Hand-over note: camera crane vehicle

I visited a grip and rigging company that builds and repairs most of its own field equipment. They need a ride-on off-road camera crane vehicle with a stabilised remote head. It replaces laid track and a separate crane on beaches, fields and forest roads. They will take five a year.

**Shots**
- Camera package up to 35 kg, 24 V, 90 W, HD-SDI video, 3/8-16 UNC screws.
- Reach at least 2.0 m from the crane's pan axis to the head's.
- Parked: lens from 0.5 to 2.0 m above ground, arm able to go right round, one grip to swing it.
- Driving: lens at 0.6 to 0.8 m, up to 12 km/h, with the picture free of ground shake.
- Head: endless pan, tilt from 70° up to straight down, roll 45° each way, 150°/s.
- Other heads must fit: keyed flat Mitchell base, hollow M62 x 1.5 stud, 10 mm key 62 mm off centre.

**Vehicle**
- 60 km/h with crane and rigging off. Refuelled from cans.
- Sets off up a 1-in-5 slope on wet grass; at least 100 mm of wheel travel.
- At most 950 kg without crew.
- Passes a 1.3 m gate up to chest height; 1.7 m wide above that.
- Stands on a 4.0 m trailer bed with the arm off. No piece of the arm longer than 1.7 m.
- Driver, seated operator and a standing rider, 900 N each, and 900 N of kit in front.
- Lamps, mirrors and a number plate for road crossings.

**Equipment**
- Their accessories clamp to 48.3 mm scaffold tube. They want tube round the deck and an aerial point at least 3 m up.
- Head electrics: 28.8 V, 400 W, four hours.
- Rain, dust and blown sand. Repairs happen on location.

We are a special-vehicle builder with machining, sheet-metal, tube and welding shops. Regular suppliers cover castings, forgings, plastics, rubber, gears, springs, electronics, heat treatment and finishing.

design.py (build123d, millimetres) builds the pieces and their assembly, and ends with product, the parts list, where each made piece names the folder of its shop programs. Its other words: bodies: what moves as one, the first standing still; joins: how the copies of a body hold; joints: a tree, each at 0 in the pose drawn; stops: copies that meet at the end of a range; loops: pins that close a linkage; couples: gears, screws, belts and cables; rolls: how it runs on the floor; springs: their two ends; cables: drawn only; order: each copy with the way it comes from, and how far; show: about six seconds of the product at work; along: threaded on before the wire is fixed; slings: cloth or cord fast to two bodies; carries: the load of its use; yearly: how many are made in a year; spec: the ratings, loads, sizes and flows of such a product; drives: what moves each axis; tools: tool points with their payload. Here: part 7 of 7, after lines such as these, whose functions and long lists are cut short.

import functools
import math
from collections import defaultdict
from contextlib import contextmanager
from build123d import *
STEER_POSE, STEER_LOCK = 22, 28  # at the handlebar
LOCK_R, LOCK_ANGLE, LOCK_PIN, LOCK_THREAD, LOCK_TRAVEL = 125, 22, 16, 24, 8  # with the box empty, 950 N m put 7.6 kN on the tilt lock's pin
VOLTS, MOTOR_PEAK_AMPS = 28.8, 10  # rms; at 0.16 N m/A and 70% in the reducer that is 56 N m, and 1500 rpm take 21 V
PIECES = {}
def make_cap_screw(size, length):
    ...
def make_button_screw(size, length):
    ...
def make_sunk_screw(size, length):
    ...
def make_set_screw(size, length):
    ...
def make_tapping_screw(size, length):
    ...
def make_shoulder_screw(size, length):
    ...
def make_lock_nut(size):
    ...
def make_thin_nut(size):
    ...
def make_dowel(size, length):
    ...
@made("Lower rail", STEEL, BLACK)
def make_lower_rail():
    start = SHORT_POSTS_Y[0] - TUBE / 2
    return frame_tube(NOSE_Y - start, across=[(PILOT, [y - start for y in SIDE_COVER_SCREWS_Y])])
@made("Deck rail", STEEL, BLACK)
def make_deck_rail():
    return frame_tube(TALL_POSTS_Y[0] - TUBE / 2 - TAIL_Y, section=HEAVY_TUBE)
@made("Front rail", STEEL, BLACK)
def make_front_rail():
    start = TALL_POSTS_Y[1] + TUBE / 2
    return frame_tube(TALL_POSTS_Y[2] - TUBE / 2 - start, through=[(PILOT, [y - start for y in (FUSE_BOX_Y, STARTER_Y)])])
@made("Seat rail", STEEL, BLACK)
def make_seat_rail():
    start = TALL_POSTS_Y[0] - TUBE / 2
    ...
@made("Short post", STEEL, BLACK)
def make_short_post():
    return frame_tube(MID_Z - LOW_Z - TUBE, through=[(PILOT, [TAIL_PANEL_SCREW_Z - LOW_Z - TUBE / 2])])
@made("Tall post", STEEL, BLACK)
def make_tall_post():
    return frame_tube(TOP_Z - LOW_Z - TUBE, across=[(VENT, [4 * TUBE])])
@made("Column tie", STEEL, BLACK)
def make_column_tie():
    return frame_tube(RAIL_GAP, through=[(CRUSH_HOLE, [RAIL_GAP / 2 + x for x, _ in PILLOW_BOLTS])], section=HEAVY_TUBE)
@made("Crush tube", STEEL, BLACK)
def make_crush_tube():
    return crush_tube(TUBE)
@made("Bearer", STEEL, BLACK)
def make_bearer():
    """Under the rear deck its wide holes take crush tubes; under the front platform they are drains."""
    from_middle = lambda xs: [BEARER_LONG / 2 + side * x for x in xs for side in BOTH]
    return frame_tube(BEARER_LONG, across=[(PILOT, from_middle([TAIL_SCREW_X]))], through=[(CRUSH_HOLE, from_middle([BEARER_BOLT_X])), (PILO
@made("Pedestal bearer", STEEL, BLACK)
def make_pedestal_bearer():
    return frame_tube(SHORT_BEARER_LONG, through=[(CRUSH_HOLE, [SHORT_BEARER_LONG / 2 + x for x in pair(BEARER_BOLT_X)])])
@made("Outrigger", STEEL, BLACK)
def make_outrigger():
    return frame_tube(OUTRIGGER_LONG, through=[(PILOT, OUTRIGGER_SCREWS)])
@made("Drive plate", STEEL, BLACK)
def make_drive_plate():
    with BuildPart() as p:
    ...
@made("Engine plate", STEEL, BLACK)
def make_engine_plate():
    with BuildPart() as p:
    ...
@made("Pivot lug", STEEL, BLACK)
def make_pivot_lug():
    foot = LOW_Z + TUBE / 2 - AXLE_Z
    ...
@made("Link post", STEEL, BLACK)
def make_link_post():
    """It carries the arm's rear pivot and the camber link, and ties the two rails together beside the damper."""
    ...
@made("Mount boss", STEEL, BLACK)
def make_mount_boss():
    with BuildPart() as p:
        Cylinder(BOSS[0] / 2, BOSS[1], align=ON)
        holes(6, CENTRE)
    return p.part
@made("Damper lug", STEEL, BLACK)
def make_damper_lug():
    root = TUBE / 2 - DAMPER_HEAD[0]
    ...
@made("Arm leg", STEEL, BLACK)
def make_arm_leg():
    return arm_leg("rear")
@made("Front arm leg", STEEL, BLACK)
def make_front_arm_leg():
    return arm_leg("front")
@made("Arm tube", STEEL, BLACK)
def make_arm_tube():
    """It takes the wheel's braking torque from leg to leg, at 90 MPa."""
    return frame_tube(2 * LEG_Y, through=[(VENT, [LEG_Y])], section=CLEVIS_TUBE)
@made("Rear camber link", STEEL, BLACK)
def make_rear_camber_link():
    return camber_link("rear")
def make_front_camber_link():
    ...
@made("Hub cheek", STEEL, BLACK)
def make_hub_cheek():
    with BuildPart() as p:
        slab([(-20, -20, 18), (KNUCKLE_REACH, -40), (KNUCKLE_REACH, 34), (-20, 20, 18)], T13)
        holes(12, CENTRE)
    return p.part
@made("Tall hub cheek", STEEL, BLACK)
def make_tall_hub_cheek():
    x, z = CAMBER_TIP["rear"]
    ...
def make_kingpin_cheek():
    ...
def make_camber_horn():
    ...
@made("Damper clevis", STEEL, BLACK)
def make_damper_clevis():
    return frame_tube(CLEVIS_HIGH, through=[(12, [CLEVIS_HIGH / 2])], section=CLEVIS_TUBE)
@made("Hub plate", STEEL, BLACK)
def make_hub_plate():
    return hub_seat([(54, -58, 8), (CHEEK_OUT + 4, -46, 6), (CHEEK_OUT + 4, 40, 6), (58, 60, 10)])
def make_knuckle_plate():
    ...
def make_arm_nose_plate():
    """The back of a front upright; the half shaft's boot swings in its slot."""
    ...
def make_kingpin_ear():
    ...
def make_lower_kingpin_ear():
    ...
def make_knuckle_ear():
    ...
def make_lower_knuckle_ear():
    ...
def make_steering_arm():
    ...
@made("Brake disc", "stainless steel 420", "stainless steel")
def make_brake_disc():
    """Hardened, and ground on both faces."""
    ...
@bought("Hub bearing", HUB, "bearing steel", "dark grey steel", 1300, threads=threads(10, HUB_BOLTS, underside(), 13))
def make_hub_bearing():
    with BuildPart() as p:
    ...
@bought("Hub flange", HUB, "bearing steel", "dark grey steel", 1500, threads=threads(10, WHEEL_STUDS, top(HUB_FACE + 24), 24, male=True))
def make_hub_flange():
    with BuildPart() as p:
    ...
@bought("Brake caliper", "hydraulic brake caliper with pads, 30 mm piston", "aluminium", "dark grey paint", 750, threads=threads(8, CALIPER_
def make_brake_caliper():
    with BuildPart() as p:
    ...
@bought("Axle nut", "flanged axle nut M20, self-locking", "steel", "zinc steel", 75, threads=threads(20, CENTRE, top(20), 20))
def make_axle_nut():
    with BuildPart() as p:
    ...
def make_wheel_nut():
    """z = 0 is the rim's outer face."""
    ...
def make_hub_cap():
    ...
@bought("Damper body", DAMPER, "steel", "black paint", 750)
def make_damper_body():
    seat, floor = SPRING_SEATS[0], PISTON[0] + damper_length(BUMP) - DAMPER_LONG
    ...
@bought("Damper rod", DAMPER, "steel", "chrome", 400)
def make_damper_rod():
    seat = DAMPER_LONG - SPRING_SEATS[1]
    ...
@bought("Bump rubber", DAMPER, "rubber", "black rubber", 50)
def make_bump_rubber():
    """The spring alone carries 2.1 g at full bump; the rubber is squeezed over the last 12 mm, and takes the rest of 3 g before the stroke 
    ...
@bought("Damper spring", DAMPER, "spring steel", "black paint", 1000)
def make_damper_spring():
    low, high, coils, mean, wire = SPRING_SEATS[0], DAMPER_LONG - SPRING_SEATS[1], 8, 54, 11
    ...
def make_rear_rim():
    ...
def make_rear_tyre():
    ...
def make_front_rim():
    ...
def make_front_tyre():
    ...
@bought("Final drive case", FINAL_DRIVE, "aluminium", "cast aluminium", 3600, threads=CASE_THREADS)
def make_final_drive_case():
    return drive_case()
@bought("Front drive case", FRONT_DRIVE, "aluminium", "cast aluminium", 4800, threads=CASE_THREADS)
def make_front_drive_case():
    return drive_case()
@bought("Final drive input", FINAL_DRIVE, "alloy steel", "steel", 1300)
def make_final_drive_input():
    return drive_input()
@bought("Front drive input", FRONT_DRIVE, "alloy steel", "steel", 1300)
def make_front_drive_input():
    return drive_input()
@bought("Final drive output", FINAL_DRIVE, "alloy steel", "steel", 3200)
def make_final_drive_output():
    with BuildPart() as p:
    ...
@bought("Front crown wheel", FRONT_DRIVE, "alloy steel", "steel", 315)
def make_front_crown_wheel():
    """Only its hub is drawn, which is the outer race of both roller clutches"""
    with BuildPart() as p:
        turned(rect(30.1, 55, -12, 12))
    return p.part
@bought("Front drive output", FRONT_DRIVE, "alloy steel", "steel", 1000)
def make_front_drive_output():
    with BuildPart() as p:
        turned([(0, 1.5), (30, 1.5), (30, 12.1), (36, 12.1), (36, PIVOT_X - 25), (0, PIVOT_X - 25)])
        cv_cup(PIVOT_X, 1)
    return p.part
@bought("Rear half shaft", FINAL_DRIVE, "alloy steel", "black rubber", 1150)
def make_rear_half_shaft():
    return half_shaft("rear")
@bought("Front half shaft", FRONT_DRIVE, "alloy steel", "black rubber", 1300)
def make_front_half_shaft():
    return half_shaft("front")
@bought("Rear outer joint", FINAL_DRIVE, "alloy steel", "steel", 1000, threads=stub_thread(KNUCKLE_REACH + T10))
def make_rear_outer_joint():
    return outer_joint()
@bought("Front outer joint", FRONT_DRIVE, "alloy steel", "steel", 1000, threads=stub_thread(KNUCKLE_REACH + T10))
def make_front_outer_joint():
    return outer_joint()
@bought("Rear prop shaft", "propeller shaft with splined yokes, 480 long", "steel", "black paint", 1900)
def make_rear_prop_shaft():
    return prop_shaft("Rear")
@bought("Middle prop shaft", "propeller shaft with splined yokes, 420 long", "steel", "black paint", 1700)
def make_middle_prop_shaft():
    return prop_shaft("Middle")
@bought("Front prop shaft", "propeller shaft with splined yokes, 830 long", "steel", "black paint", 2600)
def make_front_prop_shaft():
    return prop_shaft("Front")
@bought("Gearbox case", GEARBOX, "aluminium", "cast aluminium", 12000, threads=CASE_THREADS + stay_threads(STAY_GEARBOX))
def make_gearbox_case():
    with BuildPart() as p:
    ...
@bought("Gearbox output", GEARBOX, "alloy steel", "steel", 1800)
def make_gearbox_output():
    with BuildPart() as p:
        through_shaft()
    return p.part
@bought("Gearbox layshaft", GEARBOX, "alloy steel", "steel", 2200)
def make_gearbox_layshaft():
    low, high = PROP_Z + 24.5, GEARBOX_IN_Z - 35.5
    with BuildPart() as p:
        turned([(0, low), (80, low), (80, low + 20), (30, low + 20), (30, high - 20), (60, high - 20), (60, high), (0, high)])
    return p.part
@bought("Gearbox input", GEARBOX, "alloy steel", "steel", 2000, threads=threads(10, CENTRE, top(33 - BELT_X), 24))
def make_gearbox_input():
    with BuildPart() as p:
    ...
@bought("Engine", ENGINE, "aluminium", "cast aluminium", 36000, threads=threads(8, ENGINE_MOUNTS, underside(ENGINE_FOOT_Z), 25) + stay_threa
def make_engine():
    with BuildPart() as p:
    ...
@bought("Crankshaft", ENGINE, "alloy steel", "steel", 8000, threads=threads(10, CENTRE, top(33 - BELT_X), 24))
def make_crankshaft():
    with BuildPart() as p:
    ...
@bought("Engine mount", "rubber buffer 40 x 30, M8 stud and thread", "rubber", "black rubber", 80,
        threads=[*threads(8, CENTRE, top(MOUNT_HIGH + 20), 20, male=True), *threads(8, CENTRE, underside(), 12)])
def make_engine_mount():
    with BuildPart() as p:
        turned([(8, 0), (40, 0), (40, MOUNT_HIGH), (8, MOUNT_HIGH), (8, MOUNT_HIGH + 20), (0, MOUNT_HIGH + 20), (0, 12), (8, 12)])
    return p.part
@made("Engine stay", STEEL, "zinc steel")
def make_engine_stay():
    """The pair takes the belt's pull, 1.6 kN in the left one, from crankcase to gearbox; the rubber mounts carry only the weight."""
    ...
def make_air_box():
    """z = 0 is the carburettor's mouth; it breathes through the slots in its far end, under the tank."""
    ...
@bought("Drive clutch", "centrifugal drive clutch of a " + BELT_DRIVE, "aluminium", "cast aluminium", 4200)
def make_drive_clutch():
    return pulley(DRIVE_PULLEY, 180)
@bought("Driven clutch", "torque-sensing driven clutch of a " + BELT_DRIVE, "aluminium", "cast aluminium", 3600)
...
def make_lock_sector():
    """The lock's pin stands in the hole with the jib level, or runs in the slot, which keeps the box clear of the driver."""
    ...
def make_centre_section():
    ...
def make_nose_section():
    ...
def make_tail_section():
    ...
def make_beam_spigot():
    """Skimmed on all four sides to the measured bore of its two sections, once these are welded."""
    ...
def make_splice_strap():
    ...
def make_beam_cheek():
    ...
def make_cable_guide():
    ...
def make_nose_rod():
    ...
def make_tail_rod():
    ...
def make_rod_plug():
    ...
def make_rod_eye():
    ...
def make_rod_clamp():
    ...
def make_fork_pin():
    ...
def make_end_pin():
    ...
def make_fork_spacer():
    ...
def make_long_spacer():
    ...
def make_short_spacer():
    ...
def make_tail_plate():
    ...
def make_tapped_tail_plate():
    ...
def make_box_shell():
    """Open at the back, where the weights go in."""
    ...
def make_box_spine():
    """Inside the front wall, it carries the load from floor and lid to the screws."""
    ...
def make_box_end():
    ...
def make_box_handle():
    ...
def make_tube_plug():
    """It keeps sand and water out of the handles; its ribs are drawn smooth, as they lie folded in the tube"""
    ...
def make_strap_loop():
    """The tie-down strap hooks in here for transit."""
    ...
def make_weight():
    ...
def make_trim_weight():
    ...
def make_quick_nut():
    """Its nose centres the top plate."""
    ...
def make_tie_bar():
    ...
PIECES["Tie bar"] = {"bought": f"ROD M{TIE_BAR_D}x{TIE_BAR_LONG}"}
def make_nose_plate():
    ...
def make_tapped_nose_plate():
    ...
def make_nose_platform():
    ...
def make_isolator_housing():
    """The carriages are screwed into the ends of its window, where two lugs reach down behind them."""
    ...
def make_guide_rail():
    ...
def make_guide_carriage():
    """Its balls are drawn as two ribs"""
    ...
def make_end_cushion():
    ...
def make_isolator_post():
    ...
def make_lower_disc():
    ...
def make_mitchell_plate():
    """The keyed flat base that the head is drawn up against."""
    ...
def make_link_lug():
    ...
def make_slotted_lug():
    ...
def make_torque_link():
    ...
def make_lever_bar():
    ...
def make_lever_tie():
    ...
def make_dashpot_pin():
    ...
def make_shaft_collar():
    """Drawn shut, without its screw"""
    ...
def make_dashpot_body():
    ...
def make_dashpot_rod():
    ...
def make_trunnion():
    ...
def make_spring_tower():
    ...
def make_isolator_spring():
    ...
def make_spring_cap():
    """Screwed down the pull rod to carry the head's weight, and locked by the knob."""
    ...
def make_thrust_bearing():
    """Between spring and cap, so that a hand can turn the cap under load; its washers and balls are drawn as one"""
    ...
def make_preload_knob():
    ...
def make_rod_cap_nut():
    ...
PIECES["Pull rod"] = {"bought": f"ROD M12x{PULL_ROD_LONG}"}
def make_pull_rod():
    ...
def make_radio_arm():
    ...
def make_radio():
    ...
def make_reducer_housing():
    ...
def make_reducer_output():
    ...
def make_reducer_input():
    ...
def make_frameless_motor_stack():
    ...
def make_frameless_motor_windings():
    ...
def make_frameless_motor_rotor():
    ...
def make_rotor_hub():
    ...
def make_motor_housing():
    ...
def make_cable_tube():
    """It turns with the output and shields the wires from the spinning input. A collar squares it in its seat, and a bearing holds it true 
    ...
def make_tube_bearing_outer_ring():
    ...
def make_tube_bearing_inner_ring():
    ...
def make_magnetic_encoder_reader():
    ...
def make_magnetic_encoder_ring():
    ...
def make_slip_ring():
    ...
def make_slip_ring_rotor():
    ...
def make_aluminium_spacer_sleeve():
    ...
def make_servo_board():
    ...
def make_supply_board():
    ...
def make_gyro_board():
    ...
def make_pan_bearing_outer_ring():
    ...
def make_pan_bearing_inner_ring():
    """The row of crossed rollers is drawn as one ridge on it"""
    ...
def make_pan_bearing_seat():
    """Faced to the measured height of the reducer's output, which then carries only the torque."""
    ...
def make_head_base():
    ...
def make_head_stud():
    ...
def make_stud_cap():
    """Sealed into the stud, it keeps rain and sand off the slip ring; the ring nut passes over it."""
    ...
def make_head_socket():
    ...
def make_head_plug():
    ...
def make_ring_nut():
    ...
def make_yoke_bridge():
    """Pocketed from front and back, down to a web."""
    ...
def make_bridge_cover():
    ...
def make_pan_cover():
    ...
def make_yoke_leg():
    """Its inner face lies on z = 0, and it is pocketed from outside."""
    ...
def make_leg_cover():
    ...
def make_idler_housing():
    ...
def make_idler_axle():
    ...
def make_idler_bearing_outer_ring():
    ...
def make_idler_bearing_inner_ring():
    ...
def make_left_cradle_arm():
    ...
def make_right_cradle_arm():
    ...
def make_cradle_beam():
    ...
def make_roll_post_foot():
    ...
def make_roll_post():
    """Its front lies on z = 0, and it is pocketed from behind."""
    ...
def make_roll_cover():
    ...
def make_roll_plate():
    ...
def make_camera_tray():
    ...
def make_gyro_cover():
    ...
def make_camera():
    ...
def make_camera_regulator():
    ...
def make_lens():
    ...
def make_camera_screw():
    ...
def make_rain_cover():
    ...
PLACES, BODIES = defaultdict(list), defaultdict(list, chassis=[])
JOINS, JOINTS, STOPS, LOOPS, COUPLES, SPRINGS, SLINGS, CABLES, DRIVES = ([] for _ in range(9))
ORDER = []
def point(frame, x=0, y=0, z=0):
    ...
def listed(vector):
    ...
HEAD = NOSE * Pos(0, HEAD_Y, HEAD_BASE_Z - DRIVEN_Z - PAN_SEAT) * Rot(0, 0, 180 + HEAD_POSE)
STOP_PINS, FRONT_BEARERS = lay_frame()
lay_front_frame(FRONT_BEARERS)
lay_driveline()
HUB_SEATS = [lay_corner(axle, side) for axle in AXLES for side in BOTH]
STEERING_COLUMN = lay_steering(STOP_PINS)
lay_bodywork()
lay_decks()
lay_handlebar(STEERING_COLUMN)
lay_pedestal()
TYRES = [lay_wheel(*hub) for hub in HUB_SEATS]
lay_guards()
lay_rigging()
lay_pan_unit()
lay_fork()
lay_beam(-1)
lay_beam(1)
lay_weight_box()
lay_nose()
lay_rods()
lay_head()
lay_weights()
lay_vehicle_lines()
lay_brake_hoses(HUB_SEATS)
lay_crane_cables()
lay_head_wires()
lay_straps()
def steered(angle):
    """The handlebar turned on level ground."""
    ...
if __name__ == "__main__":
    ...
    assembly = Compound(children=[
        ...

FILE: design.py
        *[place * make_arm_nose_plate() for place in PLACES["Arm nose plate"]],  # Arm nose plate
        *[place * make_kingpin_cheek() for place in PLACES["Kingpin cheek"]],  # Kingpin cheek
        *[place * make_camber_horn() for place in PLACES["Camber horn"]],  # Camber horn
        *[place * make_lower_kingpin_ear() for place in PLACES["Lower kingpin ear"]],  # Lower kingpin ear
        *[place * make_kingpin_ear() for place in PLACES["Kingpin ear"]],  # Kingpin ear
        *[place * make_front_camber_link() for place in PLACES["Front camber link"]],  # Front camber link
        *[place * make_knuckle_plate() for place in PLACES["Knuckle plate"]],  # Knuckle plate
        *[place * make_lower_knuckle_ear() for place in PLACES["Lower knuckle ear"]],  # Lower knuckle ear
        *[place * make_knuckle_ear() for place in PLACES["Knuckle ear"]],  # Knuckle ear
        *[place * make_steering_arm() for place in PLACES["Steering arm"]],  # Steering arm
        *[place * make_tie_rod() for place in PLACES["Tie rod"]],  # Tie rod
        *[place * make_thin_nut(12) for place in PLACES["Thin nut M12"]],  # Thin nut M12
        *[place * make_tie_rod_end() for place in PLACES["Tie rod end"]],  # Tie rod end
        *[place * make_rod_end_ball() for place in PLACES["Rod end ball"]],  # Rod end ball
        *[place * make_cap_screw(10, 45) for place in PLACES["Cap screw M10x45"]],  # Cap screw M10x45
        *[place * make_steering_column() for place in PLACES["Steering column"]],  # Steering column
        *[place * make_stop_tongue() for place in PLACES["Stop tongue"]],  # Stop tongue
        *[place * make_pillow_block() for place in PLACES["Pillow block"]],  # Pillow block
        *[place * make_pillow_insert() for place in PLACES["Pillow insert"]],  # Pillow insert
        *[place * make_pitman_arm() for place in PLACES["Pitman arm"]],  # Pitman arm
        *[place * make_cap_screw(10, 70) for place in PLACES["Cap screw M10x70"]],  # Cap screw M10x70
        *[place * make_cap_screw(10, 55) for place in PLACES["Cap screw M10x55"]],  # Cap screw M10x55
        *[place * make_bobbin() for place in PLACES["Bobbin"]],  # Bobbin
        *[place * make_silencer() for place in PLACES["Silencer"]],  # Silencer
        *[place * make_tail_pipe() for place in PLACES["Tail pipe"]],  # Tail pipe
        *[place * make_cap_screw(6, 10) for place in PLACES["Cap screw M6x10"]],  # Cap screw M6x10
        *[place * make_radiator() for place in PLACES["Radiator"]],  # Radiator
        *[place * make_air_box() for place in PLACES["Air box"]],  # Air box
        *[place * make_starter_battery() for place in PLACES["Starter battery"]],  # Starter battery
        *[place * make_fuse_box() for place in PLACES["Fuse box"]],  # Fuse box
        *[place * make_tapping_screw(4.8, 16) for place in PLACES["Tapping screw 4.8x16"]],  # Tapping screw 4.8x16
        *[place * make_seat() for place in PLACES["Seat"]],  # Seat
        *[place * make_fuel_tank() for place in PLACES["Fuel tank"]],  # Fuel tank
        *[place * make_cap_screw(6, 12) for place in PLACES["Cap screw M6x12"]],  # Cap screw M6x12
        *[place * make_side_cover() for place in PLACES["Side cover"]],  # Side cover
        *[place * make_footboard() for place in PLACES["Footboard"]],  # Footboard
        *[place * make_foot_rib() for place in PLACES["Foot rib"]],  # Foot rib
        *[place * make_left_fender() for place in PLACES["Left fender"]],  # Left fender
        *[place * make_right_fender() for place in PLACES["Right fender"]],  # Right fender
        *[place * make_rear_deck() for place in PLACES["Rear deck"]],  # Rear deck
        *[place * make_sunk_screw(8, 65) for place in PLACES["Sunk screw M8x65"]],  # Sunk screw M8x65
        *[place * make_lock_nut(8) for place in PLACES["Lock nut M8"]],  # Lock nut M8
        *[place * make_cushion() for place in PLACES["Cushion"]],  # Cushion
        *[place * make_button_screw(6, 20) for place in PLACES["Button screw M6x20"]],  # Button screw M6x20
        *[place * make_battery_case() for place in PLACES["Battery case"]],  # Battery case
        *[place * make_button_screw(6, 12) for place in PLACES["Button screw M6x12"]],  # Button screw M6x12
        *[place * make_control_case() for place in PLACES["Control case"]],  # Control case
        *[place * make_stop_button() for place in PLACES["Stop button"]],  # Stop button
        *[place * make_front_platform() for place in PLACES["Front platform"]],  # Front platform
        *[place * make_sunk_screw(8, 20) for place in PLACES["Sunk screw M8x20"]],  # Sunk screw M8x20
        *[place * make_tool_case() for place in PLACES["Tool case"]],  # Tool case
        *[place * make_tool_case_lid() for place in PLACES["Tool case lid"]],  # Tool case lid
        *[place * make_kit_bag() for place in PLACES["Kit bag"]],  # Kit bag
        *[place * make_tail_panel() for place in PLACES["Tail panel"]],  # Tail panel
        *[place * make_grommet() for place in PLACES["Grommet"]],  # Grommet
        *[place * make_tail_lamp() for place in PLACES["Tail lamp"]],  # Tail lamp
        *[place * make_button_screw(5, 12) for place in PLACES["Button screw M5x12"]],  # Button screw M5x12
        *[place * make_plate_lamp() for place in PLACES["Plate lamp"]],  # Plate lamp
        *[place * make_number_plate() for place in PLACES["Number plate"]],  # Number plate
        *[place * make_button_screw(4, 6) for place in PLACES["Button screw M4x6"]],  # Button screw M4x6
        *[place * make_speed_disc() for place in PLACES["Speed disc"]],  # Speed disc
        *[place * make_button_screw(4, 8) for place in PLACES["Button screw M4x8"]],  # Button screw M4x8
        *[place * make_rear_bumper() for place in PLACES["Rear bumper"]],  # Rear bumper
        *[place * make_strut_lug() for place in PLACES["Strut lug"]],  # Strut lug
        *[place * make_upper_strut() for place in PLACES["Upper strut"]],  # Upper strut
        *[place * make_strut_sleeve() for place in PLACES["Strut sleeve"]],  # Strut sleeve
        *[place * make_strut_foot() for place in PLACES["Strut foot"]],  # Strut foot
        *[place * make_lower_strut() for place in PLACES["Lower strut"]],  # Lower strut
        *[place * make_cap_screw(6, 16) for place in PLACES["Cap screw M6x16"]],  # Cap screw M6x16
        *[place * make_cap_screw(6, 25) for place in PLACES["Cap screw M6x25"]],  # Cap screw M6x25
        *[place * make_lock_nut(6) for place in PLACES["Lock nut M6"]],  # Lock nut M6
        *[place * make_rear_tube_lug() for place in PLACES["Rear tube lug"]],  # Rear tube lug
        *[place * make_handlebar_stem() for place in PLACES["Handlebar stem"]],  # Handlebar stem
        *[place * make_handlebar() for place in PLACES["Handlebar"]],  # Handlebar
        *[place * make_stem_cap() for place in PLACES["Stem cap with lamp pod"]],  # Stem cap with lamp pod
        *[place * make_cap_screw(6, 30) for place in PLACES["Cap screw M6x30"]],  # Cap screw M6x30
        *[place * make_grip() for place in PLACES["Grip with brake lever"]],  # Grip with brake lever
        *[place * make_short_mirror() for place in PLACES["Short mirror"]],  # Short mirror
        *[place * make_long_mirror() for place in PLACES["Long mirror"]],  # Long mirror
        *[place * make_pedestal_sleeper() for place in PLACES["Pedestal sleeper"]],  # Pedestal sleeper
        *[place * make_pedestal_tie() for place in PLACES["Pedestal tie"]],  # Pedestal tie
        *[place * make_long_crush_tube() for place in PLACES["Long crush tube"]],  # Long crush tube
        *[place * make_pedestal_leg() for place in PLACES["Pedestal leg"]],  # Pedestal leg
        *[place * make_pedestal_top() for place in PLACES["Pedestal top"]],  # Pedestal top
        *[place * make_cap_screw(10, 130) for place in PLACES["Cap screw M10x130"]],  # Cap screw M10x130
        *[place * make_rear_rim() for place in PLACES["Rear rim"]],  # Rear rim
        *[place * make_rear_tyre() for place in PLACES["Rear tyre"]],  # Rear tyre
        *[place * make_wheel_nut() for place in PLACES["Wheel nut"]],  # Wheel nut
        *[place * make_hub_cap() for place in PLACES["Hub cap"]],  # Hub cap
        *[place * make_front_rim() for place in PLACES["Front rim"]],  # Front rim
        *[place * make_front_tyre() for place in PLACES["Front tyre"]],  # Front tyre
        *[place * make_left_arch_guard() for place in PLACES["Left arch guard"]],  # Left arch guard
        *[place * make_button_screw(6, 10) for place in PLACES["Button screw M6x10"]],  # Button screw M6x10
        *[place * make_right_arch_guard() for place in PLACES["Right arch guard"]],  # Right arch guard
        *[place * make_tube_socket() for place in PLACES["Tube socket"]],  # Tube socket
        *[place * make_cap_screw(8, 20) for place in PLACES["Cap screw M8x20"]],  # Cap screw M8x20
        *[place * make_rear_upright() for place in PLACES["Rear upright"]],  # Rear upright
        *[place * make_middle_upright() for place in PLACES["Middle upright"]],  # Middle upright
        *[place * make_side_rail() for place in PLACES["Side rail"]],  # Side rail
        *[place * make_coupler() for place in PLACES["Coupler"]],  # Coupler
        *[place * make_monitor() for place in PLACES["Monitor"]],  # Monitor
        *[place * make_cross_tube() for place in PLACES["Cross tube"]],  # Cross tube
        *[place * make_front_upright() for place in PLACES["Front upright"]],  # Front upright
        *[place * make_gantry_foot_tube() for place in PLACES["Gantry foot tube"]],  # Gantry foot tube
        *[place * make_gantry_upright() for place in PLACES["Gantry upright"]],  # Gantry upright
        *[place * make_gantry_bar() for place in PLACES["Gantry bar"]],  # Gantry bar
        *[place * make_mast() for place in PLACES["Mast"]],  # Mast
        *[place * make_pan_base() for place in PLACES["Pan base"]],  # Pan base
        *[place * make_pan_post() for place in PLACES["Pan post"]],  # Pan post
        *[place * make_cap_screw(16, 40) for place in PLACES["Cap screw M16x40"]],  # Cap screw M16x40
        *[place * make_cap_screw(10, 30) for place in PLACES["Cap screw M10x30"]],  # Cap screw M10x30
        *[place * make_pan_hub() for place in PLACES["Pan hub"]],  # Pan hub
        *[place * make_taper_roller_bearing_outer_ring() for place in PLACES["Taper bearing cup"]],  # Taper bearing cup
        *[place * make_taper_roller_bearing_inner_ring() for place in PLACES["Taper bearing cone"]],  # Taper bearing cone
        *[place * make_pan_seal() for place in PLACES["Pan seal"]],  # Pan seal
        *[place * make_pan_shim() for place in PLACES["Pan shim"]],  # Pan shim
        *[place * make_pan_cap() for place in PLACES["Pan cap"]],  # Pan cap
        *[place * make_cap_screw(12, 25) for place in PLACES["Cap screw M12x25"]],  # Cap screw M12x25
        *[place * make_pan_brake_shoe() for place in PLACES["Pan brake shoe"]],  # Pan brake shoe
        *[place * make_pan_brake_lever() for place in PLACES["Pan brake lever"]],  # Pan brake lever
        *[place * make_fork_block() for place in PLACES["Fork block"]],  # Fork block
        *[place * make_cap_screw(10, 60) for place in PLACES["Cap screw M10x60"]],  # Cap screw M10x60
        *[place * make_tilt_buffer() for place in PLACES["Tilt buffer"]],  # Tilt buffer
        *[place * make_dowel(8, 24) for place in PLACES["Dowel 8x24"]],  # Dowel 8x24
        *[place * make_left_upright() for place in PLACES["Left upright"]],  # Left upright
        *[place * make_tilt_bearing_outer_ring() for place in PLACES["Tilt bearing outer ring"]],  # Tilt bearing outer ring
        *[place * make_tilt_bearing_inner_ring() for place in PLACES["Tilt bearing inner ring"]],  # Tilt bearing inner ring
        *[place * make_dowel(6, 16) for place in PLACES["Dowel 6x16"]],  # Dowel 6x16
        *[place * make_brake_plate() for place in PLACES["Brake plate"]],  # Brake plate
        *[place * make_brake_ring() for place in PLACES["Brake ring"]],  # Brake ring
        *[place * make_cap_screw(8, 30) for place in PLACES["Cap screw M8x30"]],  # Cap screw M8x30
        *[place * make_button_screw(8, 10) for place in PLACES["Button screw M8x10"]],  # Button screw M8x10
        *[place * make_set_screw(8, 25) for place in PLACES["Set screw M8x25"]],  # Set screw M8x25
        *[place * make_centre_section() for place in PLACES["Centre section"]],  # Centre section
        *[place * make_axle_sleeve() for place in PLACES["Axle sleeve"]],  # Axle sleeve
        *[place * make_lock_sector() for place in PLACES["Lock sector"]],  # Lock sector
        *[place * make_tilt_axle() for place in PLACES["Tilt axle"]],  # Tilt axle
        *[place * make_right_upright() for place in PLACES["Right upright"]],  # Right upright
        *[place * make_tilt_brake_lever() for place in PLACES["Tilt brake lever"]],  # Tilt brake lever
        *[place * make_tilt_lock_body() for place in PLACES["Tilt lock body"]],  # Tilt lock body
        *[place * make_tilt_lock_pin() for place in PLACES["Tilt lock pin"]],  # Tilt lock pin
        *[place * make_beam_spigot() for place in PLACES["Beam spigot"]],  # Beam spigot
        *[place * make_nose_section() for place in PLACES["Nose section"]],  # Nose section
        *[place * make_beam_cheek() for place in PLACES["Beam cheek"]],  # Beam cheek
        *[place * make_cable_guide() for place in PLACES["Cable guide"]],  # Cable guide
        *[place * make_splice_strap() for place in PLACES["Splice strap"]],  # Splice strap
        *[place * make_button_screw(8, 25) for place in PLACES["Button screw M8x25"]],  # Button screw M8x25
        *[place * make_button_screw(8, 16) for place in PLACES["Button screw M8x16"]],  # Button screw M8x16
        *[place * make_tail_section() for place in PLACES["Tail section"]],  # Tail section
        *[place * make_box_end() for place in PLACES["Box end"]],  # Box end
        *[place * make_box_shell() for place in PLACES["Box shell"]],  # Box shell
        *[place * make_box_spine() for place in PLACES["Box spine"]],  # Box spine
        *[place * make_box_handle() for place in PLACES["Box handle"]],  # Box handle
        *[place * make_strap_loop() for place in PLACES["Strap loop"]],  # Strap loop
        *[place * make_tail_plate() for place in PLACES["Tail plate"]],  # Tail plate
        *[place * make_tapped_tail_plate() for place in PLACES["Tapped tail plate"]],  # Tapped tail plate
        *[place * make_button_screw(6, 25) for place in PLACES["Button screw M6x25"]],  # Button screw M6x25
        *[place * make_tube_plug() for place in PLACES["Tube plug"]],  # Tube plug
        *[place * make_nose_platform() for place in PLACES["Nose platform"]],  # Nose platform
        *[place * make_tapped_nose_plate() for place in PLACES["Tapped nose plate"]],  # Tapped nose plate
        *[place * make_nose_plate() for place in PLACES["Nose plate"]],  # Nose plate
        *[place * make_isolator_housing() for place in PLACES["Isolator housing"]],  # Isolator housing
        *[place * make_link_lug() for place in PLACES["Link lug"]],  # Link lug
        *[place * make_end_cushion() for place in PLACES["End cushion"]],  # End cushion
        *[place * make_cap_screw(6, 35) for place in PLACES["Cap screw M6x35"]],  # Cap screw M6x35
        *[place * make_cap_screw(8, 40) for place in PLACES["Cap screw M8x40"]],  # Cap screw M8x40
        *[place * make_spring_tower() for place in PLACES["Spring tower"]],  # Spring tower
        *[place * make_lower_disc() for place in PLACES["Lower disc"]],  # Lower disc
        *[place * make_slotted_lug() for place in PLACES["Slotted lug"]],  # Slotted lug
        *[place * make_isolator_post() for place in PLACES["Isolator post"]],  # Isolator post
        *[place * make_mitchell_plate() for place in PLACES["Mitchell plate"]],  # Mitchell plate
        *[place * make_sunk_screw(6, 35) for place in PLACES["Sunk screw M6x35"]],  # Sunk screw M6x35
        *[place * make_dowel(10, 24) for place in PLACES["Dowel 10x24"]],  # Dowel 10x24
        *[place * make_guide_rail() for place in PLACES["Guide rail"]],  # Guide rail
        *[place * make_guide_carriage() for place in PLACES["Guide carriage"]],  # Guide carriage
        *[place * make_cap_screw(6, 20) for place in PLACES["Cap screw M6x20"]],  # Cap screw M6x20
        *[place * make_lever_bar() for place in PLACES["Lever bar"]],  # Lever bar
        *[place * make_shoulder_screw(12, 16) for place in PLACES["Shoulder screw 12x16"]],  # Shoulder screw 12x16
        *[place * make_trunnion() for place in PLACES["Trunnion"]],  # Trunnion
        *[place * make_dashpot_body() for place in PLACES["Dashpot body"]],  # Dashpot body
        *[place * make_dashpot_rod() for place in PLACES["Dashpot rod"]],  # Dashpot rod
        *[place * make_dashpot_pin() for place in PLACES["Dashpot pin"]],  # Dashpot pin
        *[place * make_shaft_collar() for place in PLACES["Shaft collar"]],  # Shaft collar
        *[place * make_lever_tie() for place in PLACES["Lever tie"]],  # Lever tie
        *[place * make_pull_rod() for place in PLACES["Pull rod"]],  # Pull rod
        *[place * make_rod_cap_nut() for place in PLACES["Rod cap nut"]],  # Rod cap nut
        *[place * make_isolator_spring() for place in PLACES["Isolator spring"]],  # Isolator spring
        *[place * make_thrust_bearing() for place in PLACES["Thrust bearing"]],  # Thrust bearing
        *[place * make_spring_cap() for place in PLACES["Spring cap"]],  # Spring cap
        *[place * make_preload_knob() for place in PLACES["Preload knob"]],  # Preload knob
        *[place * make_torque_link() for place in PLACES["Torque link"]],  # Torque link
        *[place * make_shoulder_screw(8, 10) for place in PLACES["Shoulder screw 8x10"]],  # Shoulder screw 8x10
        *[place * make_radio_arm() for place in PLACES["Radio arm"]],  # Radio arm
        *[place * make_radio() for place in PLACES["Radio"]],  # Radio
        *[place * make_nose_rod() for place in PLACES["Nose rod"]],  # Nose rod
        *[place * make_rod_plug() for place in PLACES["Rod plug"]],  # Rod plug
        *[place * make_rod_clamp() for place in PLACES["Rod clamp"]],  # Rod clamp
        *[place * make_star_knob() for place in PLACES["Star knob"]],  # Star knob
        *[place * make_rod_eye() for place in PLACES["Rod eye"]],  # Rod eye
        *[place * make_thin_nut(16) for place in PLACES["Thin nut M16"]],  # Thin nut M16
        *[place * make_long_spacer() for place in PLACES["Long spacer"]],  # Long spacer
        *[place * make_short_spacer() for place in PLACES["Short spacer"]],  # Short spacer
        *[place * make_end_pin() for place in PLACES["End pin"]],  # End pin
        *[place * make_tail_rod() for place in PLACES["Tail rod"]],  # Tail rod
        *[place * make_fork_spacer() for place in PLACES["Fork spacer"]],  # Fork spacer
        *[place * make_fork_pin() for place in PLACES["Fork pin"]],  # Fork pin
        *[place * make_yoke_bridge() for place in PLACES["Yoke bridge"]],  # Yoke bridge
        *[place * make_reducer_housing() for place in PLACES["Reducer housing"]],  # Reducer housing
        *[place * make_reducer_output() for place in PLACES["Reducer output"]],  # Reducer output
        *[place * make_reducer_input() for place in PLACES["Reducer input"]],  # Reducer input
        *[place * make_rotor_hub() for place in PLACES["Rotor hub"]],  # Rotor hub
        *[place * make_cap_screw(3, 8) for place in PLACES["Cap screw M3x8"]],  # Cap screw M3x8
        *[place * make_frameless_motor_rotor() for place in PLACES["Motor rotor"]],  # Motor rotor
        *[place * make_motor_housing() for place in PLACES["Motor housing"]],  # Motor housing
        *[place * make_frameless_motor_stack() for place in PLACES["Motor stator"]],  # Motor stator
        *[place * make_frameless_motor_windings() for place in PLACES["Motor windings"]],  # Motor windings
        *[place * make_cap_screw(3, 25) for place in PLACES["Cap screw M3x25"]],  # Cap screw M3x25
        *[place * make_pan_bearing_seat() for place in PLACES["Pan bearing seat"]],  # Pan bearing seat
        *[place * make_sunk_screw(5, 20) for place in PLACES["Sunk screw M5x20"]],  # Sunk screw M5x20
        *[place * make_pan_bearing_outer_ring() for place in PLACES["Pan bearing outer ring"]],  # Pan bearing outer ring
        *[place * make_pan_bearing_inner_ring() for place in PLACES["Pan bearing inner ring"]],  # Pan bearing inner ring
        *[place * make_cap_screw(5, 25) for place in PLACES["Cap screw M5x25"]],  # Cap screw M5x25
        *[place * make_head_base() for place in PLACES["Head base"]],  # Head base
        *[place * make_cable_tube() for place in PLACES["Cable tube"]],  # Cable tube
        *[place * make_cap_screw(4, 16) for place in PLACES["Cap screw M4x16"]],  # Cap screw M4x16
        *[place * make_tube_bearing_outer_ring() for place in PLACES["Tube bearing outer ring"]],  # Tube bearing outer ring
        *[place * make_tube_bearing_inner_ring() for place in PLACES["Tube bearing inner ring"]],  # Tube bearing inner ring
        *[place * make_magnetic_encoder_ring() for place in PLACES["Encoder ring"]],  # Encoder ring
        *[place * make_magnetic_encoder_reader() for place in PLACES["Encoder reader"]],  # Encoder reader
        *[place * make_cap_screw(3, 12) for place in PLACES["Cap screw M3x12"]],  # Cap screw M3x12
        *[place * make_sunk_screw(5, 25) for place in PLACES["Sunk screw M5x25"]],  # Sunk screw M5x25
        *[place * make_slip_ring() for place in PLACES["Slip ring"]],  # Slip ring
        *[place * make_slip_ring_rotor() for place in PLACES["Slip ring rotor"]],  # Slip ring rotor
        *[place * make_head_stud() for place in PLACES["Head stud"]],  # Head stud
        *[place * make_stud_cap() for place in PLACES["Stud cap"]],  # Stud cap
        *[place * make_head_socket() for place in PLACES["Head socket"]],  # Head socket
        *[place * make_button_screw(3, 8) for place in PLACES["Button screw M3x8"]],  # Button screw M3x8
        *[place * make_aluminium_spacer_sleeve() for place in PLACES["Board spacer"]],  # Board spacer
        *[place * make_servo_board() for place in PLACES["Servo board"]],  # Servo board
        *[place * make_supply_board() for place in PLACES["Supply board"]],  # Supply board
        *[place * make_yoke_leg() for place in PLACES["Yoke leg"]],  # Yoke leg
        *[place * make_dowel(6, 20) for place in PLACES["Dowel 6x20"]],  # Dowel 6x20
        *[place * make_left_cradle_arm() for place in PLACES["Left cradle arm"]],  # Left cradle arm
        *[place * make_cap_screw(3, 6) for place in PLACES["Cap screw M3x6"]],  # Cap screw M3x6
        *[place * make_idler_housing() for place in PLACES["Idler housing"]],  # Idler housing
        *[place * make_cap_screw(3, 16) for place in PLACES["Cap screw M3x16"]],  # Cap screw M3x16
        *[place * make_idler_bearing_outer_ring() for place in PLACES["Idler bearing outer ring"]],  # Idler bearing outer ring
        *[place * make_idler_bearing_inner_ring() for place in PLACES["Idler bearing inner ring"]],  # Idler bearing inner ring
        *[place * make_idler_axle() for place in PLACES["Idler axle"]],  # Idler axle
        *[place * make_right_cradle_arm() for place in PLACES["Right cradle arm"]],  # Right cradle arm
        *[place * make_cradle_beam() for place in PLACES["Cradle beam"]],  # Cradle beam
        *[place * make_roll_post_foot() for place in PLACES["Roll post foot"]],  # Roll post foot
        *[place * make_roll_post() for place in PLACES["Roll post"]],  # Roll post
        *[place * make_camera_tray() for place in PLACES["Camera tray"]],  # Camera tray
        *[place * make_roll_plate() for place in PLACES["Roll plate"]],  # Roll plate
        *[place * make_gyro_board() for place in PLACES["Gyro board"]],  # Gyro board
        *[place * make_gyro_cover() for place in PLACES["Gyro cover"]],  # Gyro cover
        *[place * make_roll_cover() for place in PLACES["Roll cover"]],  # Roll cover
        *[place * make_leg_cover() for place in PLACES["Leg cover"]],  # Leg cover
        *[place * make_bridge_cover() for place in PLACES["Bridge cover"]],  # Bridge cover
        *[place * make_pan_cover() for place in PLACES["Pan cover"]],  # Pan cover
        *[place * make_ring_nut() for place in PLACES["Ring nut"]],  # Ring nut
        *[place * make_set_screw(5, 10) for place in PLACES["Set screw M5x10"]],  # Set screw M5x10
        *[place * make_head_plug() for place in PLACES["Head plug"]],  # Head plug
        *[place * make_camera() for place in PLACES["Camera"]],  # Camera
        *[place * make_lens() for place in PLACES["Lens with matte box"]],  # Lens with matte box
        *[place * make_camera_regulator() for place in PLACES["Camera regulator"]],  # Camera regulator
        *[place * make_camera_screw() for place in PLACES["Camera screw"]],  # Camera screw
        *[place * make_rain_cover() for place in PLACES["Rain cover"]],  # Rain cover
        *[place * make_weight() for place in PLACES["Weight"]],  # Weight
        *[place * make_trim_weight() for place in PLACES["Trim weight"]],  # Trim weight
        *[place * make_quick_nut() for place in PLACES["Quick nut"]],  # Quick nut
        *[place * make_tie_bar() for place in PLACES["Tie bar"]],  # Tie bar
        *[place * make_lock_nut(16) for place in PLACES["Lock nut M16"]],  # Lock nut M16
        *[place * make_strap_ratchet() for place in PLACES["Strap ratchet"]],  # Strap ratchet
    ])

product = {
    "name": "Six-wheel camera quad with jib and stabilised head",
    "yearly": 5,

    "pieces": {name: PIECES[name] for name in PLACES},
    "bodies": BODIES,
    "joins": JOINS,
    "joints": JOINTS,
    "stops": STOPS,
    "loops": LOOPS,
    "couples": COUPLES,
    "springs": SPRINGS,
    "slings": SLINGS,
    "drives": DRIVES,
    "tools": [{"on": "Camera tray-1", "at": listed(point(HEAD)), "payload_kg": 35}],
    "rolls": {"along": [0, 1, 0], "wheels": TYRES, "driven_by": "middle left wheel"},
    "carries": [{"on": ["Seat-1"], "newtons": 900}, {"on": ["Cushion-1"], "newtons": 900}, {"on": ["Footboard-1"], "newtons": 900}, {"on": ["Front platform-1"], "newtons": 900}, {"on": ["Camera tray-1"], "newtons": 350}],
    # 28.8 V (33.6 V charged), 40 A: battery case (fused) > control case, whose contactor the stop button drops > 24 V regulator and 3 A breaker > monitor 15 W and radio 6 W;
    #   and 20 A breaker > the 9 mm lead up the jib > head's plug > slip ring, 2 x 10 A a pole > supply board (15 A fuse) > pan servo board,
    #   and tilt servo board > roll servo board > gyro board (5 A fuse) > camera regulator, 24 V > camera 90 W.
    # Video: camera > 2.5 mm coax through the three axes > slip ring's HD-SDI channel > head's plug > the 7 mm lead down the jib > control case > monitor.
    # Each servo board: three half bridges, 10 A peak, for its motor (orange lead); 5 V for the Hall sensors and the absolute encoder (grey leads); 3.3 V for logic.
    # One CAN pair runs with the supply from board to board, and the gyro board closes the stabilising loop over it; the boards' firmware is not part of this design.
    # The three drives share 12 A between them. The balanced head has no brakes, and the boards' lamps are for service, with a cover off.
    # 12 V, 14 Ah: starter battery > fuse box > solenoid > starter motor (red; black from the engine); and its blade fuses > radiator fan 80 W, both tail lamps, the plate lamp,
    #   ignition with the charging coil, gear shift, and the lamp pod, whose key, kill and shift switches work the relays. Leads and hoses are tied to the rails; the ties are left out
    "cables": CABLES,
    "order": ORDER,
    "show": [{"move": {**steered(-STEER_POSE), "jib tilt": -8, "isolator": -12}, "seconds": 0.8},
             {"move": {"crankshaft": -6000, "head tilt": 20, "head pan": -45, "head roll": 28}, "seconds": 1.8},
             {"move": {"crankshaft": -6360, **steered(-42), "jib tilt": -2, "isolator": 14}, "seconds": 0.7},
             {"move": {"tilt lock": LOCK_TRAVEL}, "seconds": 0.3},
             {"move": {"jib tilt": -46, "isolator": 0}, "seconds": 1.2},
             {"move": {"jib pan": 65, "head pan": -110, "head tilt": -20, "head roll": -28}, "seconds": 1.5}],
    "spec": {"grams": 820000, "volts": VOLTS, "watts": 400, "run_hours": 4},
}
